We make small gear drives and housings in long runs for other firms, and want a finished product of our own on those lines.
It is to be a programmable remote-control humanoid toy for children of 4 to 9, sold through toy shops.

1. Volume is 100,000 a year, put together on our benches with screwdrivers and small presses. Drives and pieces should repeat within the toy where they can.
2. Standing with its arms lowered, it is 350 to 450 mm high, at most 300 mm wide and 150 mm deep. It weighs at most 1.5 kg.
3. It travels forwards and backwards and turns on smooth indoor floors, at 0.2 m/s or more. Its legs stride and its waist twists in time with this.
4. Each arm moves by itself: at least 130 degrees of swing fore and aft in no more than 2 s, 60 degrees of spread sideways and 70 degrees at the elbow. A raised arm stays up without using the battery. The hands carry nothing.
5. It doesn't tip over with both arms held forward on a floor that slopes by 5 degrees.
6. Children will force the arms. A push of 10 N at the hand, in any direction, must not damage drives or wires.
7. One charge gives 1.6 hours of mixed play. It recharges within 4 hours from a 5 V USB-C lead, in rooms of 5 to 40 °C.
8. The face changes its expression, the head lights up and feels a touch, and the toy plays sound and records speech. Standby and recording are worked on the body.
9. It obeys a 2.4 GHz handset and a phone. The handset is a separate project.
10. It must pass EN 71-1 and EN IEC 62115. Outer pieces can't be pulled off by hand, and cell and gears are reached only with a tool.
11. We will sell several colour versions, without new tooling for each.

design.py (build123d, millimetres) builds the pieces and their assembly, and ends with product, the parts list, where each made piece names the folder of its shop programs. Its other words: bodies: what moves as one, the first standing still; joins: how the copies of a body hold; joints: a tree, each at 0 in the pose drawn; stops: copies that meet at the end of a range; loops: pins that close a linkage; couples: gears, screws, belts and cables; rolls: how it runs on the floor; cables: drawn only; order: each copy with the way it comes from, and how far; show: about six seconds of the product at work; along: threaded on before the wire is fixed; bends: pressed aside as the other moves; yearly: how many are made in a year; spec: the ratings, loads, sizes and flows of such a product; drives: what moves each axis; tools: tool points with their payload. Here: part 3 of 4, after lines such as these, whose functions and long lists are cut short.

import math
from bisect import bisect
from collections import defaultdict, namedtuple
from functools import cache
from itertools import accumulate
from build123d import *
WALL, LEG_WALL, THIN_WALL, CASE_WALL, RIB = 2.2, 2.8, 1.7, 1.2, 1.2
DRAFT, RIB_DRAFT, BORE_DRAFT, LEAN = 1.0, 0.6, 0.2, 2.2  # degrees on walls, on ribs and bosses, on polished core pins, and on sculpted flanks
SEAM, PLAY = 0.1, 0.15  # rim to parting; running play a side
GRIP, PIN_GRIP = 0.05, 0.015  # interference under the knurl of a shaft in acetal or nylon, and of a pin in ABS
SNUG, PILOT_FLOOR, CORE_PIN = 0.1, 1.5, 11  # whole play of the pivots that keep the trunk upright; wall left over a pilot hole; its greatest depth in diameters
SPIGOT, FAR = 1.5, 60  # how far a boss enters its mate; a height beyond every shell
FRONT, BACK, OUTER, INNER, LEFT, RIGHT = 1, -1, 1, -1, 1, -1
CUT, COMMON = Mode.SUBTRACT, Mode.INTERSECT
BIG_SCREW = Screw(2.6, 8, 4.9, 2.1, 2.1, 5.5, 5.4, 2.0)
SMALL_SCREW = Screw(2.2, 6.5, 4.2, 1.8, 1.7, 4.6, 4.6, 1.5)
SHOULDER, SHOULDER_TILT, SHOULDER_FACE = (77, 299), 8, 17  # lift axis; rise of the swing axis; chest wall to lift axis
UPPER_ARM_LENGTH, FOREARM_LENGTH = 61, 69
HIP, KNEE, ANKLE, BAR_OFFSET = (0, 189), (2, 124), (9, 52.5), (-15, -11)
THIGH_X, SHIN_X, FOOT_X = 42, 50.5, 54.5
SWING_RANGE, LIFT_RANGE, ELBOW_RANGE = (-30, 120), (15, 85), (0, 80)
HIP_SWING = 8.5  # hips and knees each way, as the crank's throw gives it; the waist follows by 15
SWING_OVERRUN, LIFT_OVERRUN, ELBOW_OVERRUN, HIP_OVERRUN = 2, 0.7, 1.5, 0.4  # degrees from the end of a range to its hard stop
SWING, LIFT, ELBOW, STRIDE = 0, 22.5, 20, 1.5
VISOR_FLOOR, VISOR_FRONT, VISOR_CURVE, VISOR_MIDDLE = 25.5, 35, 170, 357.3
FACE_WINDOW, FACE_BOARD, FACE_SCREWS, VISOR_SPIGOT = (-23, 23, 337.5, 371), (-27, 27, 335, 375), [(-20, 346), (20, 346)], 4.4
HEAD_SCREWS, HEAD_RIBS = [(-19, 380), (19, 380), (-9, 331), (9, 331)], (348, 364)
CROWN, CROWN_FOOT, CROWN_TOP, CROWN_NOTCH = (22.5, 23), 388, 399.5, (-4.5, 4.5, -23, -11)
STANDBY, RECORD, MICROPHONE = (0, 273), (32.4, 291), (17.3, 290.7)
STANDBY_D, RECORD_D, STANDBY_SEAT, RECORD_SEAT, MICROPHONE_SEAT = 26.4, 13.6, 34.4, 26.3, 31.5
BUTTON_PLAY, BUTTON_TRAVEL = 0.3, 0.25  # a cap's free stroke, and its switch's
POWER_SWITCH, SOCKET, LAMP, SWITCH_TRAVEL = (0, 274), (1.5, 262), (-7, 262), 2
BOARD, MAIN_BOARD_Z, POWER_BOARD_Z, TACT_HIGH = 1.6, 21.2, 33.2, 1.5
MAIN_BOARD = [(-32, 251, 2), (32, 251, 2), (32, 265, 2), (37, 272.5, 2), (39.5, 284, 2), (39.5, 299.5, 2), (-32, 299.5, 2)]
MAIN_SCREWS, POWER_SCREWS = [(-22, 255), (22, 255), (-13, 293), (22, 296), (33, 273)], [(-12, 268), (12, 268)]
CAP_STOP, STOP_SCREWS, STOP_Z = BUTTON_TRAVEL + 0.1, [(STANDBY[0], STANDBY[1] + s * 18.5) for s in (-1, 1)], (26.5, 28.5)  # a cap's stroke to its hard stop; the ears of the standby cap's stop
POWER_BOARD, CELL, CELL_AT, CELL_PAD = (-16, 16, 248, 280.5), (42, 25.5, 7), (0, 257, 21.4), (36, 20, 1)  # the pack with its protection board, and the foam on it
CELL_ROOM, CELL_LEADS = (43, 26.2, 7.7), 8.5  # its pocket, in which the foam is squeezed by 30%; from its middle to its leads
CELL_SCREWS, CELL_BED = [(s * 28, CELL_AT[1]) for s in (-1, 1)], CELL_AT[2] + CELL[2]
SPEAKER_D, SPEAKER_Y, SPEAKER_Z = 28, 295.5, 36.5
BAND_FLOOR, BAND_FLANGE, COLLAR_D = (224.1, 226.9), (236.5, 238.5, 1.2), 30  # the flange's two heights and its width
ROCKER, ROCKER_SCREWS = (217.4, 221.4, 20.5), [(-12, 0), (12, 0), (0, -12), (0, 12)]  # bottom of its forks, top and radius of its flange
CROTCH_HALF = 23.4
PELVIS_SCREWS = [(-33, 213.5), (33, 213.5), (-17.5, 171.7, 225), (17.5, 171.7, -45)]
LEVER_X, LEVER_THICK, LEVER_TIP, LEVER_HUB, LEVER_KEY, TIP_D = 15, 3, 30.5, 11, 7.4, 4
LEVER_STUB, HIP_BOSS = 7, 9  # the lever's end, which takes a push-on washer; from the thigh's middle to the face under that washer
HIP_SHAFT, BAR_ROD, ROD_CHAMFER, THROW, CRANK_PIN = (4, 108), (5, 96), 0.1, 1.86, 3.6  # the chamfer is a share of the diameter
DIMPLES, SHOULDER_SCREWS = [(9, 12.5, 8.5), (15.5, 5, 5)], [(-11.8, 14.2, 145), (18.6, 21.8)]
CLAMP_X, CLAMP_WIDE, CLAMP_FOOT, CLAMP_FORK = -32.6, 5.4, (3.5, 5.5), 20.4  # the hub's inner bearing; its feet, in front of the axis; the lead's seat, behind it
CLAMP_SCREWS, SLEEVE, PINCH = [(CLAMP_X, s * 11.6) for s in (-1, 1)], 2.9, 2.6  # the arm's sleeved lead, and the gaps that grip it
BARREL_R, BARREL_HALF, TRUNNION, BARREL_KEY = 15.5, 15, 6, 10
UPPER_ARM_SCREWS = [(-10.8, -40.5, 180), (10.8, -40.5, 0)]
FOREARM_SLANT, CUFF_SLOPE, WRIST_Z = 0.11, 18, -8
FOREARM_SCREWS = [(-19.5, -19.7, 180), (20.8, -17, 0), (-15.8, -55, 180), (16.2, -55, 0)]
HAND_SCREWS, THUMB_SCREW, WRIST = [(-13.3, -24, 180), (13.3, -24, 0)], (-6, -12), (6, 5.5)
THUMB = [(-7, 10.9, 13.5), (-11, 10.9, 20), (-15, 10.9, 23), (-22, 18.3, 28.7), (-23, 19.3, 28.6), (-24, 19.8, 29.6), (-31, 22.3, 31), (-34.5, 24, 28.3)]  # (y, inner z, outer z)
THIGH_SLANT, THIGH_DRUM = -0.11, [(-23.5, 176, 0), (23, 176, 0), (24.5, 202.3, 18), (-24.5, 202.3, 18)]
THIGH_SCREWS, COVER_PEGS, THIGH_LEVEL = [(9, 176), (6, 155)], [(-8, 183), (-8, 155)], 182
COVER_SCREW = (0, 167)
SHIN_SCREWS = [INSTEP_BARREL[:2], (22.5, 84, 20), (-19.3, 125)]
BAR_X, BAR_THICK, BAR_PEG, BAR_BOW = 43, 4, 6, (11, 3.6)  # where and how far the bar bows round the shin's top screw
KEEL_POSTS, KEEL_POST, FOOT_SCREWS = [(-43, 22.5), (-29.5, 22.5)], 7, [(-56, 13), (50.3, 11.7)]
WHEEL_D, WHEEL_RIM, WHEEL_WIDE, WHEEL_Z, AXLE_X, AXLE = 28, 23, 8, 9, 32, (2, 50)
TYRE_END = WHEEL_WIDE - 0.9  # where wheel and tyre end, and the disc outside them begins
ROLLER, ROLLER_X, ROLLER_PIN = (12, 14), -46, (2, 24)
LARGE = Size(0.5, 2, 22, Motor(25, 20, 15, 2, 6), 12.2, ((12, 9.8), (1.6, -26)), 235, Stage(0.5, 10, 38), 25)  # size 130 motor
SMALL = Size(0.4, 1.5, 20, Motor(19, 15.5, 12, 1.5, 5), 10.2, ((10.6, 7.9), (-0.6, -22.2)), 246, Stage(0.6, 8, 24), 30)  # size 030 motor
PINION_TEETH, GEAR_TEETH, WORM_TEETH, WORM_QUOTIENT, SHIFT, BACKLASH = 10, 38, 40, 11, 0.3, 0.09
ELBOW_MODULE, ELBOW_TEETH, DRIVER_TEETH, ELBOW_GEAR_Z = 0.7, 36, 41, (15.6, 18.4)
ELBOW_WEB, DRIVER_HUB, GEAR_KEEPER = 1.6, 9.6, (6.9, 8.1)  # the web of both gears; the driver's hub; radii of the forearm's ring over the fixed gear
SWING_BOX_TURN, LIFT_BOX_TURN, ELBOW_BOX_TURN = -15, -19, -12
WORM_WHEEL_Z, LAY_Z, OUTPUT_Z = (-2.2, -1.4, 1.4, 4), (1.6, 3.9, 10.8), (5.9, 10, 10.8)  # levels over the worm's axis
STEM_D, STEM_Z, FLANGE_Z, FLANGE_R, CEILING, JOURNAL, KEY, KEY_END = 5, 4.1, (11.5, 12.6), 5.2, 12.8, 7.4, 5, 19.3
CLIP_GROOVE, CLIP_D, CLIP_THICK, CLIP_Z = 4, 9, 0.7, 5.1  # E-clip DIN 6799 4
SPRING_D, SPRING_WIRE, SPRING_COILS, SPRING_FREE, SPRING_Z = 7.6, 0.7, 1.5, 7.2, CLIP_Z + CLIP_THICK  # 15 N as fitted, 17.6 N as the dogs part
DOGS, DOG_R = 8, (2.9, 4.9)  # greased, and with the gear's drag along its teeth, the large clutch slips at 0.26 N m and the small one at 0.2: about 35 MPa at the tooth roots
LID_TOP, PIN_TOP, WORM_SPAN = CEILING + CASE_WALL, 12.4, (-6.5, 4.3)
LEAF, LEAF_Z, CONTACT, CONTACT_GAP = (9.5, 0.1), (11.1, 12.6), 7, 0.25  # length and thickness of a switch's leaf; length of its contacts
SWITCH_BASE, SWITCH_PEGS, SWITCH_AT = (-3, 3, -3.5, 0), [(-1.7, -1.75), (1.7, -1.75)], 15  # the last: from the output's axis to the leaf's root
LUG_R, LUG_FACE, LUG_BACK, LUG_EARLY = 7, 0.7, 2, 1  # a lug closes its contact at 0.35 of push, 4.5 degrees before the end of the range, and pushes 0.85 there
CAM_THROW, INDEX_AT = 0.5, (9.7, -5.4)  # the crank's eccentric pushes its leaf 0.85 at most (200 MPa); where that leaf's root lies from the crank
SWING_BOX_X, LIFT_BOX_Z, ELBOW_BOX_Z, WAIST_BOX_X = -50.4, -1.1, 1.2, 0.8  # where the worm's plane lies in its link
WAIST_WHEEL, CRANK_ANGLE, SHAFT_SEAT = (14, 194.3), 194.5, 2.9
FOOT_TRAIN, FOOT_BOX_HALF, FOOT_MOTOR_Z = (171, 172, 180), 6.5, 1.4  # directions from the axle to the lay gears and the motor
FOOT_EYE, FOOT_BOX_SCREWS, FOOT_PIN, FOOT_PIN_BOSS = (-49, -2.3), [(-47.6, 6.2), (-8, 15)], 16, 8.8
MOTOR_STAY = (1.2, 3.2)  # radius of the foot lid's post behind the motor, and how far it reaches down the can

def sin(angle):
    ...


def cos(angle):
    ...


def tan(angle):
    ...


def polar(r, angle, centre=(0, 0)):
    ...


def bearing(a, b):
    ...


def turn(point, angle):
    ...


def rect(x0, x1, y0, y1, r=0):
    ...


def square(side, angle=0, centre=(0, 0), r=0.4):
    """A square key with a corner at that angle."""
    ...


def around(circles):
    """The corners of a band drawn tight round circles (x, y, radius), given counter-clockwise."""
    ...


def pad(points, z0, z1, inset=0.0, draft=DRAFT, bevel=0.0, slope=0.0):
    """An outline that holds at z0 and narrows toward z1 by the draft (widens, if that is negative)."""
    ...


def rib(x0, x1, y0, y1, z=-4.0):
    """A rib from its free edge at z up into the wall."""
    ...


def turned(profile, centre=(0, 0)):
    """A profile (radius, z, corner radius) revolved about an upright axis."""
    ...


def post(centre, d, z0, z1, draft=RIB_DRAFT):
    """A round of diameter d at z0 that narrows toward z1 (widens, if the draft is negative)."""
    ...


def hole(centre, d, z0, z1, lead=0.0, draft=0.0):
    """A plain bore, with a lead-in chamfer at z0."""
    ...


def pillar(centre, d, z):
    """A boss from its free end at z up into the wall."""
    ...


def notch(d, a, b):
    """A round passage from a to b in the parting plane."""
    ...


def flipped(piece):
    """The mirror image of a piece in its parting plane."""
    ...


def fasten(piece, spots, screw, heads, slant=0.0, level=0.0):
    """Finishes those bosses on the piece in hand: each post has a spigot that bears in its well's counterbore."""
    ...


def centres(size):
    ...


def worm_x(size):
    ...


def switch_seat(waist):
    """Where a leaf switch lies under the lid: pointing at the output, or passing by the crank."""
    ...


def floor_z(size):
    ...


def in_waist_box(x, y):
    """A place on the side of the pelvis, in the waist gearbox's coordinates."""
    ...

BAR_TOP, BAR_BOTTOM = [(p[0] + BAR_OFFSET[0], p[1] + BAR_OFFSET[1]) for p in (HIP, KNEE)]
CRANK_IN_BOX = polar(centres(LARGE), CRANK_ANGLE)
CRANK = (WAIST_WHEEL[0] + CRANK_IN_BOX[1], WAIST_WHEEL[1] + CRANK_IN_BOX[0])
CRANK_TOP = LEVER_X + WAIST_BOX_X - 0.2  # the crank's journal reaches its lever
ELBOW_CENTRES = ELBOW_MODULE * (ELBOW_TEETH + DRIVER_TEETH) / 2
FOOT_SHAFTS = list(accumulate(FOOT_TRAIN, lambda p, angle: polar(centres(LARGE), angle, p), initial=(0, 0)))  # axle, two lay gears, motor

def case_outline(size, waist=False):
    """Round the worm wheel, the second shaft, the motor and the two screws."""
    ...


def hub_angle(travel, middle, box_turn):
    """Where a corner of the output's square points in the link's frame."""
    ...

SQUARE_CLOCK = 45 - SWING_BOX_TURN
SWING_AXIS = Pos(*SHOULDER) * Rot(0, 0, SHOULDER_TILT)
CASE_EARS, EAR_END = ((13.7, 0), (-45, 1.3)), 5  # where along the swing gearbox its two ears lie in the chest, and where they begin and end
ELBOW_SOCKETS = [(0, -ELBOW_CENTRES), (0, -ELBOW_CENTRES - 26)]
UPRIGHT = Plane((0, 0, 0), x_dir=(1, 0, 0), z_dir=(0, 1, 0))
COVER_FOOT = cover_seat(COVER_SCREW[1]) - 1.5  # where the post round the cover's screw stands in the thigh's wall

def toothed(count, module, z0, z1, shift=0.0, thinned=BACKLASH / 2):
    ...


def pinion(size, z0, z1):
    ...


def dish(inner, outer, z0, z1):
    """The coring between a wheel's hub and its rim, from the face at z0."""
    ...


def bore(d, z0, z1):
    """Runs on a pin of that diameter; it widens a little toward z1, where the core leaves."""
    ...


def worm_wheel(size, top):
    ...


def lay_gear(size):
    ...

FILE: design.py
def dogs(size, z0, z1, phase):
    """Clutch teeth with sloping flanks, standing on the face at z0."""
    spread = (FLANGE_Z[0] - OUTPUT_Z[2]) / 2 * tan(size.flank)
    inner, outer = ((r, r * tan(90 / DOGS) + spread, 0) for r in DOG_R)
    shape = [inner, outer, *((r, -half_width, 0) for r, half_width, _ in (outer, inner))]
    return [Rot(0, 0, phase + 360 * k / DOGS) * pad(shape, z0, z1, 0.02, size.flank) for k in range(DOGS)]


def clutch_gear(size):
    """Runs on the output's stem; the spring inside it holds its dogs in those of the output."""
    (z0, web, z1), last = OUTPUT_Z, size.last
    root = last.module * (last.gear - 2.5 - 2 * SHIFT)
    with BuildPart() as part:
        add([toothed(last.gear, last.module, z0, z1, -SHIFT), *dogs(size, z1, FLANGE_Z[0] - PLAY, 180 / DOGS)])
        add([post((0, 0), root - 3, z0, web - 0.8), post((0, 0), SPRING_D + 0.25, z0, web), hole((0, 0), STEM_D + 0.08, z0, z1)], mode=CUT)
    return part.part


def clip_groove():
    return turned(rect(CLIP_GROOVE / 2, STEM_D / 2, CLIP_Z, SPRING_Z + 0.05))


def output(size, travel):
    """Grooved stem, flange with dogs, and journal; then two lugs for the limit switch and a square, or an eccentric and a crank pin."""
    (z0, z1), stem = FLANGE_Z, STEM_D / 2
    top = LID_TOP + 0.2 if travel else CRANK_TOP
    with BuildPart() as part:
        add(turned([(0, STEM_Z), (stem - 0.15, STEM_Z), (stem, STEM_Z + 0.15), (stem, z1), (JOURNAL / 2, z1), (JOURNAL / 2, top), (0, top)]))
        if travel:
            add([hole((0, 0), 2 * FLANGE_R, z0, z1), pad(square(KEY, SQUARE_CLOCK), LID_TOP, KEY_END, draft=RIB_DRAFT, bevel=0.4)])
            add([Rot(0, 0, 270 + s * (travel / 2 - LUG_EARLY)) * pad(rect(FLANGE_R - 1, LUG_R, -s * LUG_FACE, s * LUG_BACK, 0.5), z0, z1, draft=0) for s in (-1, 1)])
            add(post((0, 0), 2.4, KEY_END, LID_TOP), mode=CUT)
        else:  # the eccentric closes and opens its switch as the legs pass each other
            add(hole(polar(CAM_THROW, 90 - bearing(CRANK_IN_BOX, in_waist_box(*HIP))), 2 * (FLANGE_R + CAM_THROW), z0, z1))
            add(turned([(0, top - 1), (CRANK_PIN / 2, top - 1), (CRANK_PIN / 2, top + 2.9), (CRANK_PIN / 2 - 0.3, top + 3.2), (0, top + 3.2)], (0, THROW)))
        add(dogs(size, z0, OUTPUT_Z[2], 0))
        add([clip_groove(), hole((0, 0), size.pin + 0.08, STEM_Z, PIN_TOP + 0.1)], mode=CUT)
    return part.part


def worm(size):
    """One right-hand start; the crest lies on +x at z = 0."""
    m, lead, (z0, z1) = size.module, math.pi * size.module, WORM_SPAN
    tip, root = m * (WORM_QUOTIENT / 2 + 1), m * (WORM_QUOTIENT / 2 - 1.25)
    crest, foot = lead / 4 - m * tan(20), lead / 4 + 1.25 * m * tan(20)
    profile, turns = [(root, -foot), (tip, -crest), (tip, crest), (root, foot), (root, lead - foot)], range(math.floor(z0 / lead) - 2, math.ceil(z1 / lead) + 2)
    helices = [Edge.make_spline([(*polar(r, a), z + lead * a / 360) for a in range(0, 181, 10)]) for r, z in profile]
    flanks = [Face.make_surface_from_curves(a, b) for a, b in zip(helices, helices[1:])]
    placed = [Pos(0, 0, k * lead / 2) * Rot(0, 0, 180 * k) for k in range(2 * turns[0], 2 * turns[-1])]
    thread = Shell([place * face for place in placed for face in flanks])
    with BuildPart() as part:
        add(min(pad(rect(-9, 9, -9, 9), z0, z1, draft=0).split(thread, keep=Keep.ALL), key=lambda solid: solid.volume))
        add(hole((0, 0), size.motor.shaft - GRIP, z0 - 1, z1 + 1), mode=CUT)
    return part.part


@cache
def make_large_worm():
    return worm(LARGE)


@cache
def make_small_worm():
    return worm(SMALL)


@cache
def make_large_worm_wheel():
    return worm_wheel(LARGE, WORM_WHEEL_Z[3])


@cache
def make_small_worm_wheel():
    return worm_wheel(SMALL, WORM_WHEEL_Z[3])


@cache
def make_waist_worm_wheel():
    return worm_wheel(LARGE, LAY_Z[2])


@cache
def make_large_lay_gear():
    return lay_gear(LARGE)


@cache
def make_small_lay_gear():
    return lay_gear(SMALL)


@cache
def make_large_clutch_gear():
    return clutch_gear(LARGE)


@cache
def make_small_clutch_gear():
    return clutch_gear(SMALL)


@cache
def make_large_output():
    return output(LARGE, SWING_RANGE[1] - SWING_RANGE[0])


@cache
def make_small_output():
    return output(SMALL, LIFT_RANGE[1] - LIFT_RANGE[0])


@cache
def make_crank():
    return output(LARGE, 0)


@cache
def make_clutch_spring():
    with BuildPart() as part:
        with BuildSketch():
            Circle(SPRING_D / 2)
            Circle(SPRING_D / 2 - SPRING_WIRE, mode=CUT)
        extrude(amount=OUTPUT_Z[1] - SPRING_Z)
    return part.part


@cache
def make_elbow_gear():
    """Keyed on the upper arm's barrel."""
    z0, z1 = ELBOW_GEAR_Z
    with BuildPart() as part:
        add(toothed(ELBOW_TEETH, ELBOW_MODULE, z0, z1, 0, BACKLASH))
        add([dish(8.2, 10.2, z1, z0 + ELBOW_WEB), pad(square(BARREL_KEY + 0.1, 45, r=1), z0, z1, draft=RIB_DRAFT)], mode=CUT)
    return part.part


@cache
def make_elbow_driver():
    z0, z1 = ELBOW_GEAR_Z
    with BuildPart() as part:
        add([toothed(DRIVER_TEETH, ELBOW_MODULE, z0, z1, 0, BACKLASH), hole((0, 0), DRIVER_HUB, z1, z1 + 1.6)])
        add([dish(DRIVER_HUB / 2, 11.8, z1, z0 + ELBOW_WEB), pad(square(KEY - GRIP, hub_angle(0, 0, ELBOW_BOX_TURN)), z0, z1 + 2, draft=RIB_DRAFT)], mode=CUT)
    return part.part


@cache
def make_motor_pinion():
    with BuildPart() as part:
        add(pinion(LARGE, 0, 3))
        add(hole((0, 0), LARGE.motor.shaft - GRIP, 0, 3), mode=CUT)
    return part.part


@cache
def make_axle_gear():
    with BuildPart() as part:
        add([toothed(GEAR_TEETH, LARGE.module, -5, -0.2, -SHIFT), hole((0, 0), 3.9, PLAY - FOOT_BOX_HALF, FOOT_BOX_HALF - PLAY)])
        add([dish(1.95, 7.3, -0.2, -3.2), hole((0, 0), AXLE[0] - GRIP, -FOOT_BOX_HALF, FOOT_BOX_HALF)], mode=CUT)
    return part.part


# ================================================================ gearbox cases, all
def worm_case(size, lid, waist=False):
    """Tray or lid; they part on the motor's axis."""
    shape, x, motor = case_outline(size, waist), worm_x(size), size.motor
    second = CRANK_IN_BOX if waist else polar(centres(size), size.lay_angle)
    out, idle = (second, (0, 0)) if waist else ((0, 0), second)
    depth, tail = CEILING if lid else -floor_z(size), -size.face - motor.length
    with BuildPart() as room:
        add(pad(shape, -1, depth, CASE_WALL, RIB_DRAFT))
        add([pillar(p, 6 if lid else 6.6, -2) for p in size.screws], mode=CUT)
        if lid:
            add([pillar(idle, size.pin + 2.2, LAY_Z[2] + PLAY), rib(x, x + 1.2, tail + 4, -size.face - 4, motor.wide / 2 + 0.1)], mode=CUT)
        else:
            add([pillar(p, size.pin + 2.2, 0.1 - WORM_WHEEL_Z[0]) for p in ((0, 0), second)], mode=CUT)
            add(rib(x - 5, x + 12, 0.25 - size.face, 1.25 - size.face), mode=CUT)
    with BuildPart() as part:
        add(pad(shape, 0, depth + CASE_WALL, draft=RIB_DRAFT, bevel=0.4 * (lid or size is SMALL)))
        if size is LARGE and not lid and not waist:  # ears that the chest's ribs take
            add([Rot(0, 0, -SWING_BOX_TURN) * pad(rect(-0.9, 0.9, y - below, y + above), start, EAR_END, draft=RIB_DRAFT) for (y, start), (below, above) in zip(CASE_EARS, ((2.4, 1.2), (1.2, 5.4)))])
        if size is SMALL and not lid:  # sockets for the forearm's posts
            sockets = [turn((0, y + ELBOW_CENTRES), -ELBOW_BOX_TURN) for _, y in ELBOW_SOCKETS]
            add([turned([(2.15, depth + 1), (3.15, depth + 1), (3.1, depth + 2.8), (2.2, depth + 2.8)], p) for p in sockets])
        add(room.part, mode=CUT)
        fasten(part.part, size.screws, SMALL_SCREW, not lid)
        add([notch(motor.boss + 0.1, (x, y), (x, y + 2.6)) for y in (tail - 2.6, -size.face)] + [pad(rect(x - 5.5, x + 5.5, tail - 2.6, tail), -1, 1.3)], mode=CUT)
        if waist:  # the hip shaft and the bars' rod pass through the case
            seats = [(in_waist_box(*HIP), HIP_SHAFT[0]), (in_waist_box(*BAR_TOP), BAR_ROD[0])]
            if not lid:
                add([post(p, d + 2 * CASE_WALL, depth + 0.5, depth + SHAFT_SEAT) for p, d in seats])
            add([hole(p, d + (0.1 if lid else -2 * PIN_GRIP), depth - 1, depth + 5) for p, d in seats], mode=CUT)
        if lid:
            add([switch_seat(waist) * hole(p, 1.6, depth + 0.5, LEAF_Z[0]) for p in SWITCH_PEGS])
            if waist:  # a long bearing behind the crank pin
                add(post(out, JOURNAL + 3, depth + 0.5, CRANK_TOP - 0.2))
            add([hole(out, JOURNAL + 0.1, depth, depth + 4, 0.2), hole(idle, size.pin + 0.05, LAY_Z[2] + PLAY, PIN_TOP + 0.1, 0.2)], mode=CUT)
            add(pad(rect(x - 4, x - 1, tail - 3, tail + 0.6), depth - 2.3, depth + 2, draft=-DRAFT), mode=CUT)  # the switch's lead
        else:
            add([hole(p, size.pin - PIN_GRIP, 0.1 - WORM_WHEEL_Z[0], size.pin_length - PIN_TOP, 0.2) for p in ((0, 0), second)], mode=CUT)
            if not waist:
                add(post(polar(centres(size) + 4.5, size.lay_angle), 2.2, depth + 0.5, PLAY - LAY_Z[0]))  # carries the lay gear
    return part.part if lid else flipped(part.part)


@cache
def make_large_tray():
    return worm_case(LARGE, False)


@cache
def make_large_lid():
    return worm_case(LARGE, True)


@cache
def make_small_tray():
    return worm_case(SMALL, False)


@cache
def make_small_lid():
    return worm_case(SMALL, True)


@cache
def make_waist_tray():
    return worm_case(LARGE, False, True)


@cache
def make_waist_lid():
    return worm_case(LARGE, True, True)

def foot_case_outline():
    x, y = FOOT_SHAFTS[3]
    return around([(0, 0, 11.7), (*FOOT_BOX_SCREWS[1], 3), (x - 4.4, y + 6.9, 5.3), (*FOOT_BOX_SCREWS[0], 3), (*FOOT_EYE, 3.1), (x - 4.4, y - 6.9, 5.3)])


FOOT_GEAR_Z = (4.7, 7.7)  # where the second and the first lay gear, turned over, have their origins


@cache
def make_foot_tray():
    (x, y), h, motor = FOOT_SHAFTS[3], FOOT_BOX_HALF, LARGE.motor
    pocket, end = rect(x - motor.thick / 2, x + motor.thick / 2, y - motor.wide / 2, y + motor.wide / 2, 3.5), FOOT_MOTOR_Z - motor.length
    with BuildPart() as room:
        add(pad(foot_case_outline(), h + 1, -h, CASE_WALL, RIB_DRAFT))
        add([post(p, 5.2, h + 2, -h - 1, -RIB_DRAFT) for p in (*FOOT_BOX_SCREWS, FOOT_EYE)], mode=CUT)
        add([post(p, 4.4, z - LAY_Z[2] - 0.1, -h - 1, -RIB_DRAFT) for p, z in zip(FOOT_SHAFTS[1:3], FOOT_GEAR_Z)], mode=CUT)
    with BuildPart() as part:
        add([pad(foot_case_outline(), h, -h - CASE_WALL, draft=RIB_DRAFT), pad(pocket, end - CASE_WALL, -h, -CASE_WALL, -RIB_DRAFT)])
        add([post(p, 4.4, -h - 0.5, -FOOT_PIN_BOSS) for p in FOOT_SHAFTS[1:3]])
        add([room.part, pad(pocket, end, 1 - h, -0.05, -RIB_DRAFT)], mode=CUT)
        add([hole(p, SMALL_SCREW.pilot + 0.06, h, h - 10, 0.2, RIB_DRAFT) for p in FOOT_BOX_SCREWS] + [post(FOOT_EYE, 3.8, h + 1, -h - 2), hole((0, 0), AXLE[0] + PLAY, -h - 2, 0)], mode=CUT)
        add([hole(p, LARGE.pin + 0.05, 0, -FOOT_PIN / 2) for p in FOOT_SHAFTS[1:3]], mode=CUT)
        add(pad(rect(x - 5.6, x + 5.6, y - 3.2, y + 3.2, 1), end + 1, end - 2, draft=0), mode=CUT)  # the motor's end boss and tags
    return part.part


@cache
def make_foot_lid():
    (x, y), h = FOOT_SHAFTS[3], FOOT_BOX_HALF
    r, tip = MOTOR_STAY[0], FOOT_MOTOR_Z - MOTOR_STAY[1]
    with BuildPart() as part:
        add(pad(foot_case_outline(), h, h + CASE_WALL))
        add([post((x - 2.5, y + s * 6.5), 2.4, h + 0.5, FOOT_MOTOR_Z + 0.1) for s in (-1, 1)])  # they keep the motor in its pocket
        add(turned([(0, tip), (r / 2, tip), (r - 0.1, tip + r), (r, h + 0.5), (0, h + 0.5)], (x - LARGE.motor.thick / 2 - r + 0.05, y)))  # it holds the pinion in mesh
        add([post(p, 3.9, h + 0.5, end) for p, z in zip(FOOT_SHAFTS[1:3], FOOT_GEAR_Z) for end in (z - LAY_Z[0] + PLAY, FOOT_PIN_BOSS)])
        add([hole(p, LARGE.pin + 0.05, 2, FOOT_PIN / 2 + 0.05) for p in FOOT_SHAFTS[1:3]], mode=CUT)
        add([hole(p, d, h - 1, h + 2) for p, d in (((0, 0), AXLE[0] + PLAY), ((x, y), 3), (FOOT_EYE, 3.45), *((p, SMALL_SCREW.d + 0.3) for p in FOOT_BOX_SCREWS))], mode=CUT)
    return part.part


# ================================================================ levers, bars and wheels, all
def hip_lever(hand):
    """Its tapered square is pressed into the thigh; its tip runs in the waist's rocker. The right one has a closed slot for the crank. z is outward."""
    z0, z1, r, stub, end = LEVER_X, LEVER_X + LEVER_THICK, LEVER_HUB / 2, LEVER_STUB / 2, THIGH_X - HIP_BOSS + 2.5
    tip = [(0, z0), (TIP_D / 2 - 0.4, z0), (TIP_D / 2, z0 + 1.2), (TIP_D / 2, z1 - 1.2), (TIP_D / 2 - 0.4, z1), (0, z1)]  # crowned, so that a close fork can turn on it
    with BuildPart() as part:
        add([pad([(-r - 0.8, -1, 0), (r + 0.8, -1, 0), (1.4, LEVER_TIP - 3.5, 0), (1.2, LEVER_TIP, 0), (-1.2, LEVER_TIP, 0), (-1.4, LEVER_TIP - 3.5, 0)], z0, z1, draft=0), turned(tip, (0, LEVER_TIP))])
        add(turned([(0, z0), (r + 1.5, z0), (r + 1.4, CROTCH_HALF - WALL - 0.3), (r + 0.03, CROTCH_HALF - WALL - 0.3), (r - 0.02, CROTCH_HALF + 0.6), (0, CROTCH_HALF + 0.6)]))
        add(pad(square(LEVER_KEY, 45, r=0.6), CROTCH_HALF, THIGH_X - 10.7, draft=RIB_DRAFT, bevel=0.1))
        add(turned([(0, CROTCH_HALF), (stub, CROTCH_HALF), (stub, end - 0.4), (stub - 0.4, end), (0, end)]))
        if hand == RIGHT:
            way, far = Rot(0, 0, 180 - bearing(HIP, CRANK)), math.dist(HIP, CRANK)
            slot, rim = (CRANK_PIN + PLAY) / 2, 4.2
            add(way * pad(rect(0, far + THROW + rim, -rim, rim, rim - 0.1), z0, z1 + 1.5, draft=RIB_DRAFT))
            add(way * pad(rect(far - THROW - slot - PLAY, far + THROW + slot + PLAY, -slot, slot, slot - 0.1), z0, z1 + 2, draft=-RIB_DRAFT), mode=CUT)
        add([post((0, 0), HIP_SHAFT[0] + 0.08, z0, end, -RIB_DRAFT), dish(3.3, r - 0.3, z0, z0 + 4.5)], mode=CUT)  # the bore is closest at the far end from the thigh's own
    return part.part


@cache
def make_left_hip_lever():
    return hip_lever(LEFT)


@cache
def make_right_hip_lever():
    return hip_lever(RIGHT)


@cache
def make_leg_bar():
    """Parallel to the thigh, from the rod in the pelvis to the peg in the shin."""
    far, h, (at, bow) = math.dist(HIP, KNEE), BAR_THICK / 2, BAR_BOW
    eyes = [((0, 0), BAR_ROD[0]), ((far, 0), BAR_PEG)]
    shank = [(0, -2.5, 0), (far - at, bow - 3, 12), (far, -3, 0), (far, 3.5, 0), (far - at, bow + 3.3, 18), (0, 2.5, 0)]
    with BuildPart() as part:
        add([pad(shank, -h, h, draft=RIB_DRAFT), *(post(p, d + 4.4, -h, h) for p, d in eyes)])
        add([post(p, d + SNUG, -h, h, -BORE_DRAFT) for p, d in eyes], mode=CUT)
    return part.part


@cache
def make_wheel():
    r = WHEEL_RIM / 2
    with BuildPart() as part:
        add(turned([(0, 0), (r + 0.9, 0), (r + 0.9, 0.9), (r, 0.9), (r - 0.08, TYRE_END), (r - 1.5, TYRE_END), (r - 1.65, 1.6), (2.7, 1.6), (2.55, TYRE_END), (0, TYRE_END)]))
        add(hole((0, 0), AXLE[0] - GRIP, 0, WHEEL_WIDE, 0.2), mode=CUT)
    return part.part


@cache
def make_tyre():
    r = WHEEL_RIM / 2 - 0.4  # stretched on by 3.5%
    with BuildPart() as part:
        add(turned([(r, 0.9), (WHEEL_D / 2, 0.9), (WHEEL_D / 2 - 0.07, TYRE_END, 1), (r, TYRE_END)]))
    return part.part


@cache
def make_wheel_disc():
    """Keeps the tyre on; the axle's bearing in the foot leaves it no way off."""
    with BuildPart() as part:
        add(hole((0, 0), WHEEL_RIM + 1.8, TYRE_END, WHEEL_WIDE))
        add(hole((0, 0), AXLE[0] - GRIP, TYRE_END - 1, WHEEL_WIDE + 1), mode=CUT)
    return part.part


@cache
def make_roller():
    r, h = ROLLER[0] / 2, ROLLER[1] / 2
    with BuildPart() as part:
        add(turned([(0, -h), (r, -h), (r - 0.14, h), (r - 1.5, h), (r - 1.6, 1.6 - h), (2.4, 1.6 - h), (2.25, h), (0, h)]))
        add(bore(ROLLER_PIN[0], -h, h), mode=CUT)
    return part.part


@cache
def make_switch_knob():
    """Its flange lies behind the chest's wall, so that it cannot be pulled off."""
    with BuildPart() as part:
        add([pad(rect(-6.3, 6.3, -3.35, 3.35, 0.8), -1, 3), pad(rect(-9, 9, -4.3, 4.3, 1), -2.1, -0.95)])
        add([pad(rect(x - 0.5, x + 0.5, -2.6, 2.6), 3, 3.6, draft=10) for x in (-4, -2, 0, 2, 4)])
        add([pad(rect(-5.5, 5.5, -2.4, 2.4), -2.1, -1.35), pad(rect(-1.1, 1.1, -1.1, 1.1), -1.35, 2.05, draft=RIB_DRAFT)], mode=CUT)  # over the switch's body and its stem
        add([pad(rect(s * 2.2, s * 4.9, -1.9, 1.9), -1.35, 1.7) for s in (-1, 1)], mode=CUT)
    return part.part


def rod(d, length):
    with BuildPart() as part:
        Cylinder(d / 2, length, align=(Align.CENTER, Align.CENTER, Align.MIN))
        chamfer(part.edges().filter_by(GeomType.CIRCLE), d * ROD_CHAMFER)
    return part.part


@cache
def make_hip_shaft():
    return rod(*HIP_SHAFT)


@cache
def make_bar_rod():
    return rod(*BAR_ROD)


@cache
def make_axle():
    return rod(*AXLE)


@cache
def make_large_pin():
    return rod(LARGE.pin, LARGE.pin_length)


@cache
def make_small_pin():
    return rod(SMALL.pin, SMALL.pin_length)


# ================================================================ bare boards, all
def board(shape, screws):
    with BuildPart() as part:
        add(pad(shape, 0, BOARD, draft=0))
        with Locations(*screws):
            Cylinder(1.25, 3 * BOARD, mode=CUT)
    return part.part


@cache
def make_main_board():
    return board(MAIN_BOARD, MAIN_SCREWS)


@cache
def make_face_board():
    return board(rect(*FACE_BOARD, 2), FACE_SCREWS)


@cache
def make_power_board():
    return board(rect(*POWER_BOARD, 2), POWER_SCREWS)


# ================================================================ bought parts
def tapping_screw(s):
    with BuildPart() as part:
        add(turned([(0, -s.length), (s.d / 10, -s.length), (s.d / 2, 0.8 * s.d - s.length), (s.d / 2, 0), (s.head / 2, 0), (s.head / 2, s.high * 0.55), (s.head / 3, s.high), (0, s.high)]))
        with Locations((0, 0, s.high)):
            for angle in (0, 90):
                Box(s.d, 0.5, 2, rotation=(0, 0, angle), mode=CUT)
    return part.part


@cache
def make_big_screw():
    return tapping_screw(BIG_SCREW)


@cache
def make_small_screw():
    return tapping_screw(SMALL_SCREW)


@cache
def make_foot_pin():
    return rod(LARGE.pin, FOOT_PIN)


@cache
def make_roller_pin():
    return rod(*ROLLER_PIN)


@cache
def make_e_clip():
    """Its mouth opens toward +x."""
    with BuildPart() as part:
        with BuildSketch():
            Circle(CLIP_D / 2)
            Circle(CLIP_GROOVE / 2, mode=CUT)
            Rectangle(CLIP_D, 0.84 * CLIP_GROOVE, align=(Align.MIN, Align.CENTER), mode=CUT)
        extrude(amount=CLIP_THICK)
    return part.part


@cache
def make_hip_washer():
    with BuildPart() as part:
        with BuildSketch():
            Circle(7.5)
            Circle(LEVER_STUB / 2 - 0.03, mode=CUT)
        extrude(amount=0.3)
    return part.part


def motor_can(m):
    """The shaft leaves along +z from the face at z = 0; the flats face x."""
    with BuildPart() as part:
        with BuildSketch():
            Circle(m.wide / 2)
            Rectangle(m.thick, m.wide + 1, mode=COMMON)
        extrude(amount=-m.length)
        add([hole((0, 0), m.boss, -m.length - 1.5, 1.4), *(pad(rect(s * 4.3, s * 4.7, -1, 1), -m.length, -m.length - 2.2, draft=0) for s in (-1, 1))])
        add(hole((0, 0), m.shaft + 0.06, 2, 1 - m.length), mode=CUT)
    return part.part


@cache
def make_large_motor():
    return motor_can(LARGE.motor)


@cache
def make_small_motor():
    return motor_can(SMALL.motor)


def motor_shaft(m, out):
    with BuildPart() as part:
        add(hole((0, 0), m.shaft, 1.05 - m.length, out))
    return part.part


@cache
def make_large_motor_shaft():
    return motor_shaft(LARGE.motor, LARGE.face + 1)


@cache
def make_small_motor_shaft():
    return motor_shaft(SMALL.motor, SMALL.face + 1)


def leaf_switch(sides):
    """Base and contact springs, as it lies under the lid; the leaf's root is at the origin."""
    near = LEAF[1] / 2 + CONTACT_GAP
    with BuildPart() as part:
        add(pad(rect(*SWITCH_BASE), LEAF_Z[0] - 0.1, CEILING, draft=0))
        add([pad(rect(s * near, s * (near + 0.2), 0, CONTACT), *LEAF_Z, draft=0) for s in sides])
        add([hole(p, 1.7, 10, 13) for p in SWITCH_PEGS], mode=CUT)
    return part.part


@cache
def make_limit_switch():
    return leaf_switch((-1, 1))


@cache
def make_index_switch():
    return leaf_switch((-1,))


@cache
def make_leaf():
    with BuildPart() as part:
        add(pad(rect(-LEAF[1] / 2, LEAF[1] / 2, 0, LEAF[0]), *LEAF_Z, draft=0))
    return part.part


@cache
def make_cell():
    with BuildPart() as part:
        Box(*CELL, align=(Align.CENTER, Align.CENTER, Align.MIN))
        fillet(part.edges().filter_by(Axis.X), 1.5)
    return part.part


@cache
def make_cell_pad():
    with BuildPart() as part:
        Box(*CELL_PAD, align=(Align.CENTER, Align.CENTER, Align.MIN))
    return part.part


@cache
def make_touch_foil():
    with BuildPart() as part:
        Cylinder(10, 0.1, align=(Align.CENTER, Align.CENTER, Align.MAX))
    return part.part


@cache
def make_speaker():
    r = SPEAKER_D / 2
    with BuildPart() as part:
        add(turned([(0, -5), (7, -5), (7, -3), (r - 2, -2), (r, -2), (r, 0), (r - 1.5, 0), (5, -1.4), (0, -0.6)]))
    return part.part


@cache
def make_microphone():
    with BuildPart() as part:
        Cylinder(3, 2.7, align=(Align.CENTER, Align.CENTER, Align.MAX))
    return part.part


@cache
def make_tact_switch():
    with BuildPart() as part:
        Box(5.2, 5.2, 1, align=(Align.CENTER, Align.CENTER, Align.MIN))
        add(hole((0, 0), 2.1, 0.2, 2), mode=CUT)
    return part.part


@cache
def make_tact_plunger():
    with BuildPart() as part:
        add(hole((0, 0), 2, 0.2 + BUTTON_TRAVEL, TACT_HIGH))
    return part.part


@cache
def make_slide_switch():
    with BuildPart() as part:
        Box(8.6, 4.4, 4.7, align=(Align.CENTER, Align.CENTER, Align.MIN))
        add(pad(rect(-1 - SWITCH_TRAVEL / 2, 1 + SWITCH_TRAVEL / 2, -1.05, 1.05), 2, 5, draft=0), mode=CUT)
    return part.part


@cache
def make_slide_switch_stem():
    with BuildPart() as part:
        add(pad(rect(-1, 1, -1, 1), 2.05, 8.3, draft=0))
    return part.part


@cache
def make_usb_socket():
    """Upright USB-C receptacle; its mouth is 8.34 x 2.56."""
    with BuildPart() as part:
        add(pad(rect(-4.47, 4.47, -1.58, 1.58, 1.5), 0, 7.5, draft=0))
        add(pad(rect(-4.17, 4.17, -1.28, 1.28, 1.2), 1.3, 8, draft=0), mode=CUT)
        add(pad(rect(-3.35, 3.35, -0.35, 0.35), 1, 6.2, draft=0))
    return part.part


# ================================================================ where every copy lies, what moves with it and how it goes in
places, bodies = defaultdict(list), {"pelvis": []}
joints, couples, loops, joins, drives, stops, bends, cables, wheels = ([] for _ in range(9))
X, Y, Z = (1, 0, 0), (0, 1, 0), (0, 0, 1)
HANDS = {LEFT: "left", RIGHT: "right"}
OVER = Rot(180, 0, 0)


def put(piece, place, body):
    places[piece].append(place)
    bodies.setdefault(body, []).append(name := f"{piece}-{len(places[piece])}")
    return name


def spot(frame, x=0.0, y=0.0, z=0.0):
    return [round(v, 3) for v in (frame * Pos(x, y, z)).position]


def heading(frame, way=Z, sign=1):
    return [round(sign * v, 6) + 0.0 for v in (frame * Pos(*way)).position - frame.position]


def step(copies, frame=None, sign=1, travel=40, way=Z):
    return {"put": [copies] if isinstance(copies, str) else copies, **({"from": heading(frame, way, sign), "travel": travel} if frame else {})}


def group(name, steps, frame, sign=1, travel=40, way=Z):
    """What is built aside, and the step that brings it in."""
    return [{"group": name, "steps": steps}, step("@" + name, frame, sign, travel, way)]


def hinge(name, on, moves, frame, way=Z, sign=1, **more):
    joints.append({"name": name, "type": "hinge", "on": on, "moves": moves, "at": spot(frame), "axis": heading(frame, way, sign), **more})


def screws(frame, spots, screw, side, body, slant=0.0, level=0.0, seat=None):
    """A row of screws, driven from that side of a parting."""
    seat = SPIGOT + screw.floor if seat is None else seat
    piece = "Screw 2.6" if screw is BIG_SCREW else "Screw 2.2"
    return step([put(piece, frame * Pos(x, y, slant * (y - level) + side * seat) * Rot(90 - 90 * side, 0, 0), body) for x, y, *_ in spots], frame, side, FAR)


def meshed(centre, angle, count, other, other_count):
    """The angle of a gear at other that meshes with one at centre."""
    line = bearing(centre, other)
    return line + 180 - 180 / other_count - (angle - line) * count / other_count


def spindle(name, host, frame, drive, ratio, between):
    """A gear or motor shaft that turns on its own axis, following the joint that it drives."""
    hinge(name, host, name, frame)
    couples.append({"follows": name, "drive": drive, "ratio": ratio, "between": between})


# Behind wires and bridge a size 130 motor stalls at 2.3 mN m, a size 030 at 2. A worm passes 37% and a spur stage 95%, so the swing (578:1) stalls
# at 0.44 N m, lift (456:1) at 0.30, elbow at 0.25, crank (152:1) at 0.12 and wheel (55:1) at 0.11. An arm's peak is its clutch's, its speed that under its weight.
STAGE = GEAR_TEETH / PINION_TEETH


def worm_gearbox(name, size, frame, host, driven, joint, sense, angle, waist=False):
    """Places one gearbox. Its output belongs to the body driven, stands at angle, and turns by sense times the joint."""
    kind, x = "Large" if size is LARGE else "Small", worm_x(size)
    case, second = ("Waist", CRANK_IN_BOX) if waist else (kind, polar(centres(size), size.lay_angle))
    out = second if waist else (0, 0)
    tray, lid = put(f"{case} tray", frame, host), put(f"{case} lid", frame, host)
    pins = [put(f"{kind} pin", frame * Pos(*p, PIN_TOP - size.pin_length), host) for p in ((0, 0), second)]
    hub = frame * Pos(*out) * Rot(0, 0, angle)
    shaft, gear = put("Crank" if waist else f"{kind} output", hub, driven), put(f"{kind} clutch gear", hub, driven)
    spring, clip = put("Clutch spring", hub * Pos(0, 0, SPRING_Z), driven), put("E-clip", hub * Pos(0, 0, CLIP_Z), driven)
    last, last_joint, ratio, lay = gear, joint, -sense * size.last.gear / size.last.pinion, []
    if not waist:
        angle = meshed(out, angle, size.last.gear, second, size.last.pinion)
        last = put(f"{kind} lay gear", frame * Pos(*second) * Rot(0, 0, angle), f"{name} lay gear")
        spindle(f"{name} lay gear", host, frame * Pos(*second), joint, ratio, [last, gear])
        last_joint, ratio, lay = f"{name} lay gear", -STAGE, [step(last, frame)]
    angle = meshed(second, angle, GEAR_TEETH, (0, 0), PINION_TEETH)
    wheel = put(f"{case} worm wheel", frame * Rot(0, 0, angle), f"{name} worm wheel")
    spindle(f"{name} worm wheel", host, frame, last_joint, ratio, [wheel, last])
    axis = frame * Pos(x, 0) * Rot(-90, 0, 0)
    screw = put(f"{kind} worm", axis * Rot(0, 0, -angle * WORM_TEETH), f"{name} rotor")
    can, rotor = put(f"{kind} motor", axis * Pos(0, 0, -size.face), host), put(f"{kind} motor shaft", axis * Pos(0, 0, -size.face), f"{name} rotor")
    spindle(f"{name} rotor", host, axis, f"{name} worm wheel", -WORM_TEETH, [screw, wheel])
    switch, leaf = (put(f"{'Index' if waist else 'Limit'} {part}", frame * switch_seat(waist), host) for part in ("switch", "leaf"))
    bends.append([leaf, shaft])
    joins.extend([[screw, rotor, "press"], [switch, lid, "glue"], *([pin, tray, "press"] for pin in pins)])
    steps = [step(tray), step(pins, frame), *group(f"{name} motor", [step([can, rotor]), step(screw, axis)], frame), step(wheel, frame), *lay,
             *group(f"{name} clutch", [step(shaft), step(gear, frame, -1), step(spring, frame, -1), step(clip, hub, -1, 20, X)], frame),
             *group(f"{name} lid", [step(lid), step([switch, leaf], frame, -1)], frame), screws(frame, size.screws, SMALL_SCREW, -1, host)]
    return steps, [can, rotor], shaft


def side_frame(x):
    return Plane((x, 0, 0), x_dir=Y, z_dir=X).location


def about(point, angle):
    return Pos(*point) * Rot(0, 0, angle) * Pos(-point[0], -point[1])


TRUNK = Plane.XZ.location
TIP_X = LEVER_X + LEVER_THICK / 2
TWIST = 0.98 * LEVER_TIP / TIP_X  # of the waist to a hip, over the stride
CHEST = Rot(0, 0, -TWIST * STRIDE) * TRUNK
REAR = CHEST * Rot(0, 180, 0)  # the chest as seen from behind
WAIST_BOX = Plane((WAIST_BOX_X, *WAIST_WHEEL), x_dir=Z, z_dir=(-1, 0, 0)).location


def stroke(pose, ratio=1.0):
    """The range of a joint that the crank swings."""
    return [round(ratio * (s * HIP_SWING - pose), 1) for s in (-1, 1)]


def build_stride():
    frame, fork = WAIST_BOX, bearing(HIP, CRANK) - STRIDE
    pin = fork + math.degrees(math.asin(math.dist(HIP, CRANK) * sin(-STRIDE) / THROW))
    hinge("stride", "pelvis", "crank", frame * Pos(*CRANK_IN_BOX))
    box, motor, _ = worm_gearbox("stride", LARGE, frame, "pelvis", "crank", "stride", 1, -pin, True)
    drives.append({"joint": "stride", "by": motor, "rated": 0.05, "peak": 0.12, "speed": 330})
    shaft = put("Hip shaft", side_frame(-HIP_SHAFT[1] / 2) * Pos(*HIP), "pelvis")
    rod = put("Bar rod", side_frame(-BAR_ROD[1] / 2) * Pos(*BAR_TOP), "pelvis")
    joins.append([rod, "Waist tray-1", "press"])
    joins.append([shaft, "Waist tray-1", "press"])
    hinge("waist", "pelvis", "chest", Pos(0, 0, ROCKER[1]), range=stroke(-STRIDE, TWIST))
    core = [*box, step([shaft, rod], frame, -1, 120)]
    for hand, name in HANDS.items():
        lever = side_frame(0) * Pos(*HIP) * Rot(0, 0, hand * STRIDE) * Rot(0, 90 - 90 * hand, 0)
        core.append(step(put(f"{name.title()} hip lever", lever, f"{name} thigh"), lever, 1, FAR))
    core.append(step(rocker := put("Waist rocker", CHEST * UPRIGHT.location, "chest"), TRUNK, way=Y))
    couples.extend([{"follows": "waist", "drive": "right hip", "ratio": TWIST, "between": [rocker, "Right hip lever-1"]},
                    {"follows": "left hip", "drive": "waist", "ratio": -1 / TWIST, "between": ["Left hip lever-1", rocker]}])
    loops.append({"between": ["right thigh", "crank"], "type": "slot", "at": spot(side_frame(-TIP_X), *polar(THROW, pin, CRANK)), "axis": X, "along": [0, cos(fork), sin(fork)]})
    return core


def close_pelvis():
    """After the legs, whose leads now lie beside the gearbox and through the rocker."""
    return [step(put("Pelvis front", TRUNK, "pelvis"), TRUNK, 1, FAR), step(put("Pelvis back", TRUNK, "pelvis"), TRUNK, -1, FAR), screws(TRUNK, PELVIS_SCREWS, SMALL_SCREW, BACK, "pelvis"),
            step(put("Waist band", CHEST, "chest"), CHEST, way=Y), screws(CHEST * UPRIGHT.location, ROCKER_SCREWS, BIG_SCREW, 1, "chest", seat=BAND_FLOOR[1])]


def foot_drive(name, frame, host):
    """Three spur stages from the motor to the axle."""
    joint, axle_body = f"{name} wheel", f"{name} axle"
    hinge(joint, host, axle_body, frame)
    tray, lid, gear = put("Foot tray", frame, host), put("Foot lid", frame, host), put("Axle gear", frame, axle_body)
    pins = [put("Foot pin", frame * Pos(*p, -FOOT_PIN / 2), host) for p in FOOT_SHAFTS[1:3]]
    angle, last, last_joint, gears = 0, gear, joint, [step(gear, frame)]
    for k, z in enumerate(FOOT_GEAR_Z):
        angle, body = meshed(FOOT_SHAFTS[k], angle, GEAR_TEETH, FOOT_SHAFTS[k + 1], PINION_TEETH), f"{name} foot gear {k + 1}"
        lay = put("Large lay gear", frame * Pos(*FOOT_SHAFTS[k + 1], z) * Rot(0, 0, angle) * OVER, body)
        spindle(body, host, frame * Pos(*FOOT_SHAFTS[k + 1]), last_joint, -STAGE, [lay, last])
        last, last_joint = lay, body
        gears.append(step(lay, frame))
    face, body = frame * Pos(*FOOT_SHAFTS[3], FOOT_MOTOR_Z), f"{name} foot rotor"
    can, rotor = put("Large motor", face, host), put("Large motor shaft", face, body)
    small = put("Motor pinion", face * Pos(0, 0, 1.8) * Rot(0, 0, meshed(FOOT_SHAFTS[2], angle, GEAR_TEETH, FOOT_SHAFTS[3], PINION_TEETH)), body)
    spindle(body, host, face, last_joint, -STAGE, [small, last])
    drives.append({"joint": joint, "by": [can, rotor], "rated": 0.04, "peak": 0.09, "speed": 960})
    axle = put("Axle", frame * Pos(0, 0, -AXLE[1] / 2), axle_body)
    steps = [step(tray), step(pins, frame), *group(f"{name} foot motor", [step([can, rotor]), step(small, frame)], frame), *gears, step(lid, frame),
             screws(frame, FOOT_BOX_SCREWS, SMALL_SCREW, 1, host, seat=FOOT_BOX_HALF + CASE_WALL), step(axle, frame, 1, FAR)]
    joins.extend([[small, rotor, "press"], [gear, axle, "press"]])
    for s in (1, -1):
        hub = frame * Rot(90 - 90 * s, 0, 0) * Pos(0, 0, WHEEL_Z)
        wheel, tyre, disc = (put(piece, hub, axle_body) for piece in ("Wheel", "Tyre", "Wheel disc"))
        joins.extend([[wheel, axle, "press"], [tyre, wheel, "press"], [disc, axle, "press"]])  # on a knurl; stretched over the rim; on the knurl
        wheels.append([joint, tyre])
        steps += [step(wheel, hub), step(tyre, hub), step(disc, hub)]
    return steps


LEGS = {}


def build_leg(hand):
    name, swing = HANDS[hand], about(HIP, hand * STRIDE)
    title, upper, lower, link = name.title(), f"{name} thigh", f"{name} shin", f"{name} bar"
    shift = Pos((swing * Pos(*KNEE)).position - Vector(*KNEE))
    top, shank, shoe = side_frame(hand * THIGH_X) * swing, side_frame(hand * SHIN_X) * shift, side_frame(hand * FOOT_X) * shift
    bar = side_frame(hand * BAR_X) * Pos(*BAR_TOP) * Rot(0, 0, bearing(HIP, KNEE) + hand * STRIDE)
    LEGS[hand] = top, shank, shoe
    hinge(f"{name} hip", "pelvis", upper, top * Pos(*HIP), range=stroke(hand * STRIDE))
    hinge(f"{name} knee", upper, lower, shank * Pos(*KNEE), range=stroke(-hand * STRIDE))
    hinge(f"{name} bar", "pelvis", link, bar, range=stroke(hand * STRIDE))
    loops.append({"between": [link, lower], "at": spot(bar, math.dist(HIP, KNEE)), "axis": X})
    roller = shoe * Pos(ROLLER_X, ROLLER[0] / 2)
    hinge(f"{name} roller", lower, f"{name} roller", roller)
    wheels.append([f"{name} roller", idler := put("Roller", roller, f"{name} roller")])
    half_shin = [step(put(f"{title} shin inner", shank, lower)), step(put("Leg bar", bar, link), shank, hand)]
    shin_steps = [step(put(f"{title} shin outer", shank, lower), shoe, -hand, 80), *group(f"{name} inner shin", half_shin, shoe, -hand, 80),  # the wheel's lead is laid in between the two
                  screws(shank, SHIN_SCREWS, BIG_SCREW, -hand, lower)]
    foot_steps = [step(put(f"{title} foot outer", shoe, lower)), step(put(f"{title} instep outer", shoe, lower), shoe, -hand, FAR), step(put("Roller pin", roller * Pos(0, 0, -ROLLER_PIN[1] / 2), lower), shoe, -hand),
                  step(idler, shoe, -hand), *group(f"{name} foot drive", foot_drive(name, shoe * Pos(AXLE_X, WHEEL_D / 2), lower), shoe, -hand, 80), *shin_steps,
                  step(put(f"{title} instep inner", shoe, lower), shoe, -hand, FAR), step(put(f"{title} foot inner", shoe, lower), shoe, -hand, FAR),
                  screws(shoe, FOOT_SCREWS, BIG_SCREW, -hand, lower)]
    joins.append([f"{title} instep outer-1", f"{title} instep inner-1", "press"])
    washer = put("Hip washer", side_frame(hand * (THIGH_X - HIP_BOSS + 0.15)) * Pos(*HIP, -0.15), upper)
    inner, outer, cover = (put(f"{title} thigh {part}", top, upper) for part in ("inner", "outer", "cover"))
    joins.append([washer, f"{title} hip lever-1", "press"])
    joins.append([f"{title} hip lever-1", inner, "press"])  # the square's flats carry the torque, and its taper leaves no play
    return [step(inner, top, hand, FAR), step(washer, top, hand), *group(f"{name} lower leg", foot_steps, top, hand, FAR), step(outer, top, hand, FAR),
            screws(top, THIGH_SCREWS, BIG_SCREW, hand, upper, hand * THIGH_SLANT, THIGH_LEVEL), step(cover, top, hand),
            screws(top, [COVER_SCREW], SMALL_SCREW, hand, upper, seat=COVER_FOOT + SMALL_SCREW.floor)]


ARMS = {}


def build_arm(hand):
    name = HANDS[hand]
    title, ball_body, upper, lower = name.title(), f"{name} shoulder", f"{name} upper arm", f"{name} forearm"
    axis = CHEST * Rot(0, 90 - 90 * hand, 0) * SWING_AXIS  # the right arm is the left one turned half round
    ball_frame = axis * Rot(-hand * SWING, 0, 0)
    raised = ball_frame * Rot(0, 0, LIFT - SHOULDER_TILT)
    arm = raised * Rot(0, 90, 0)
    outward = arm * Pos(0, -UPPER_ARM_LENGTH) * Rot(0, 0, -hand * ELBOW)
    inward = outward * Rot(0, 180, 0)
    fore = outward if hand == LEFT else inward
    wrist = outward * Pos(0, -FOREARM_LENGTH, WRIST_Z)
    palm = wrist if hand == LEFT else wrist * Rot(0, 180, 0)
    hinge(f"{name} swing", "chest", ball_body, axis, X, -hand, range=[a - SWING for a in SWING_RANGE])
    hinge(f"{name} lift", ball_body, upper, ball_frame, range=[a - LIFT for a in LIFT_RANGE])
    hinge(f"{name} elbow", upper, lower, outward, Z, -hand, range=[a - ELBOW for a in ELBOW_RANGE])

    swing_box = axis * Pos(SWING_BOX_X, 0) * Rot(0, 90, 0) * Rot(0, 0, SWING_BOX_TURN)
    swing_steps, motor, _ = worm_gearbox(f"{name} swing", LARGE, swing_box, "chest", ball_body, f"{name} swing", -hand, -hand * (SWING - sum(SWING_RANGE) / 2))
    drives.append({"joint": f"{name} swing", "by": motor, "rated": 0.2, "peak": 0.25, "speed": 100})
    lift_box = raised * Pos(0, 0, LIFT_BOX_Z) * Rot(0, 0, LIFT_BOX_TURN)
    lift_steps, motor, lift_output = worm_gearbox(f"{name} lift", SMALL, lift_box, upper, ball_body, f"{name} lift", -1, sum(LIFT_RANGE) / 2 - LIFT)
    drives.append({"joint": f"{name} lift", "by": motor, "rated": 0.15, "peak": 0.2, "speed": 100})
    ratio, hub = hand * ELBOW_TEETH / DRIVER_TEETH, inward * Pos(0, -ELBOW_CENTRES)
    angle, elbow_box = ratio * (ELBOW - sum(ELBOW_RANGE) / 2), hub * Pos(0, 0, ELBOW_BOX_Z) * Rot(0, 0, ELBOW_BOX_TURN)
    fixed, driver = put("Elbow gear", arm * Pos(0, -UPPER_ARM_LENGTH) * Rot(0, 180, 0), upper), put("Elbow driver", hub * Rot(0, 0, 270 + angle), f"{name} elbow output")
    spindle(f"{name} elbow output", lower, hub, f"{name} elbow", ratio, [driver, fixed])
    elbow_steps, motor, elbow_output = worm_gearbox(f"{name} elbow", SMALL, elbow_box, lower, f"{name} elbow output", f"{name} elbow output", 1, angle)
    drives.append({"joint": f"{name} elbow", "by": motor, "rated": 0.1, "peak": 0.17, "speed": 120})
    ARMS[hand] = axis, ball_frame, arm, inward, swing_box, lift_box, elbow_box, wrist

    open_arm = [step(barrel := put("Upper arm outer", arm, upper), arm, -1, FAR), *group(f"{name} lift drive", lift_steps, arm, -1, FAR)]
    shut_arm = [step(put("Upper arm inner", arm, upper), arm, -1, FAR), screws(arm, UPPER_ARM_SCREWS, SMALL_SCREW, INNER, upper), step(fixed, arm, -1)]  # over the leads of both drives
    hand_steps = [step(put(f"{title} palm", palm, lower)), step(put("Thumb", wrist * Pos(hand * THUMB_SCREW[0], 0) * Rot(0, 180, 0), lower), wrist, -1),
                  screws(palm, [THUMB_SCREW], SMALL_SCREW, hand, lower, seat=SMALL_SCREW.floor - THUMB[1][1]), {"put": [put("Fingers", wrist, lower)], "path": [heading(wrist, (0, 0, 4.5)), heading(wrist, (0, -30, 0))]},
                  step(put("Hand back", wrist, lower), wrist), screws(palm, HAND_SCREWS, SMALL_SCREW, -hand, lower)]
    front, back = put(f"{title} shoulder front", ball_frame, ball_body), put(f"{title} shoulder back", ball_frame, ball_body)
    joins.extend([[lift_output, front if hand == LEFT else back, "press"], [elbow_output, driver, "press"]])  # the squares' flats carry the torque, their taper takes up the play
    steps = [step(put(f"{title} forearm outer", fore, lower)), *open_arm, *group(f"{name} hand", hand_steps, inward),
             *group(f"{name} elbow drive", elbow_steps, inward), *shut_arm, step(driver, inward), step(put(f"{title} forearm inner", fore, lower), inward),
             screws(fore, FOREARM_SCREWS, SMALL_SCREW, -hand, lower, hand * FOREARM_SLANT), step(front, ball_frame, hand), step(back, ball_frame, -hand),
             screws(ball_frame, SHOULDER_SCREWS, SMALL_SCREW, -hand, ball_body), *group(f"{name} swing drive", swing_steps, axis, -1, 20, X)]
    rearward = axis * Rot(90 + 90 * hand, 0, 0)
    stops.extend({"joint": f"{name} swing", "at": end - SWING + s * SWING_OVERRUN, "between": [half_ball, shell]}
                 for end, s, half_ball, shell in zip(SWING_RANGE, (-1, 1), (back, front), ("Chest back-1", "Chest front-1")))
    stops.extend({"joint": f"{name} elbow", "at": end - ELBOW + s * ELBOW_OVERRUN, "between": [f"{title} forearm outer-1", barrel]} for end, s in zip(ELBOW_RANGE, (-1, 1)))
    stops.extend({"joint": f"{name} lift", "at": end - LIFT + s * LIFT_OVERRUN, "between": [front, barrel]} for end, s in zip(LIFT_RANGE, (-1, 1)))
    return [*group(f"{name} arm", steps, CHEST, -1, 120), step(put("Shoulder clamp", rearward, "chest"), rearward, 1, FAR), screws(rearward, CLAMP_SCREWS, SMALL_SCREW, 1, "chest", seat=-CLAMP_FOOT[0])]


def build_head():
    face = VISOR_FLOOR - WALL - BOARD
    ears = [put("Left ear", CHEST * Rot(0, 90, 0), "chest"), put("Right ear", CHEST * Rot(0, -90, 0), "chest")]
    top = CHEST * UPRIGHT.location
    crown, foil = put("Crown", top, "chest"), put("Touch foil", top * Pos(0, 0, CROWN_TOP - 2), "chest")
    joins.append([foil, crown, "glue"])
    return [step(put("Head front", CHEST, "chest")), step(put("Dot mask", CHEST, "chest"), CHEST), step(put("Visor", CHEST, "chest"), CHEST),
            step(put("Face board", CHEST * Pos(0, 0, face), "chest"), CHEST, -1), screws(CHEST, FACE_SCREWS, SMALL_SCREW, BACK, "chest", seat=-face),
            step(ears, CHEST, -1, FAR), *group("crown", [step(crown), step(foil, top, -1)], CHEST, -1, FAR), step(put("Head back", CHEST, "chest"), CHEST, -1), screws(CHEST, HEAD_SCREWS, BIG_SCREW, BACK, "chest")]

def build_chest_front():
    front, board, microphone = put("Chest front", CHEST, "chest"), put("Main board", CHEST * Pos(0, 0, MAIN_BOARD_Z), "chest"), put("Microphone", CHEST * Pos(*MICROPHONE, MICROPHONE_SEAT), "chest")
    joins.append([microphone, front, "glue"])
    caps, board_steps = [], [step(board)]
    for name, at in (("standby", STANDBY), ("record", RECORD)):
        seat = CHEST * Pos(*at, MAIN_BOARD_Z + BOARD)
        switch, plunger = put("Tact switch", seat, "chest"), put("Tact plunger", seat, name)
        caps.append(put(f"{name.title()} button", CHEST * Pos(*at), name))
        joins.append([switch, board, "solder"])
        joints.append({"name": name, "type": "slide", "on": "chest", "moves": name, "at": spot(seat), "axis": heading(CHEST, Z, -1), "range": [-BUTTON_PLAY, BUTTON_TRAVEL], "holds_by": [switch, plunger]})
        stops.extend([{"joint": name, "at": -BUTTON_PLAY, "between": [caps[-1], front]}, {"joint": name, "at": BUTTON_TRAVEL, "between": [plunger, switch]}])
        board_steps.append(step([switch, plunger], CHEST))
    return [step(front), step([put("Collar", CHEST, "chest"), microphone, *caps], CHEST, -1), step(put("Button stop", CHEST, "chest"), CHEST, -1),
            screws(CHEST, STOP_SCREWS, SMALL_SCREW, BACK, "chest", seat=-STOP_Z[0]), *group("main board", board_steps, CHEST, -1), screws(CHEST, MAIN_SCREWS, SMALL_SCREW, BACK, "chest", seat=-MAIN_BOARD_Z)]


def build_chest_back():
    back, board = put("Chest back", CHEST, "chest"), put("Power board", REAR * Pos(0, 0, POWER_BOARD_Z - BOARD), "chest")
    seat = REAR * Pos(-POWER_SWITCH[0], POWER_SWITCH[1], POWER_BOARD_Z)
    switch, socket = put("Slide switch", seat, "chest"), put("USB socket", REAR * Pos(-SOCKET[0], SOCKET[1], POWER_BOARD_Z), "chest")
    stem, knob = put("Slide switch stem", seat * Pos(SWITCH_TRAVEL / 2, 0), "power"), put("Switch knob", seat * Pos(SWITCH_TRAVEL / 2, 0, 6.3), "power")
    speaker, cell = put("Speaker", REAR * Pos(0, SPEAKER_Y, SPEAKER_Z), "chest"), put("Cell", REAR * Pos(*CELL_AT), "chest")
    tray, lid, foam = put("Cell tray", REAR, "chest"), put("Cell lid", REAR, "chest"), put("Cell pad", REAR * Pos(*CELL_AT[:2], CELL_BED - CELL_ROOM[2]), "chest")
    joins.extend([[foam, lid, "glue"], [switch, board, "solder"], [socket, board, "solder"], [speaker, back, "glue"]])
    joints.append({"name": "power", "type": "slide", "on": "chest", "moves": "power", "at": spot(seat), "axis": heading(REAR, X, -1), "range": [0, SWITCH_TRAVEL], "holds_by": [switch, stem]})
    stops.extend({"joint": "power", "at": end, "between": [stem, switch]} for end in (0, SWITCH_TRAVEL))
    return [step(back), step(speaker, CHEST), *group("power board", [step(board), step([switch, stem], REAR), step(socket, REAR), step(knob, REAR)], CHEST),
            screws(CHEST, POWER_SCREWS, SMALL_SCREW, FRONT, "chest", seat=BOARD - POWER_BOARD_Z), step(tray, CHEST), step(cell, CHEST), *group("cell lid", [step(lid), step(foam, REAR)], CHEST),
            screws(CHEST, CELL_SCREWS, BIG_SCREW, FRONT, "chest", seat=CASE_WALL - CELL_BED)]
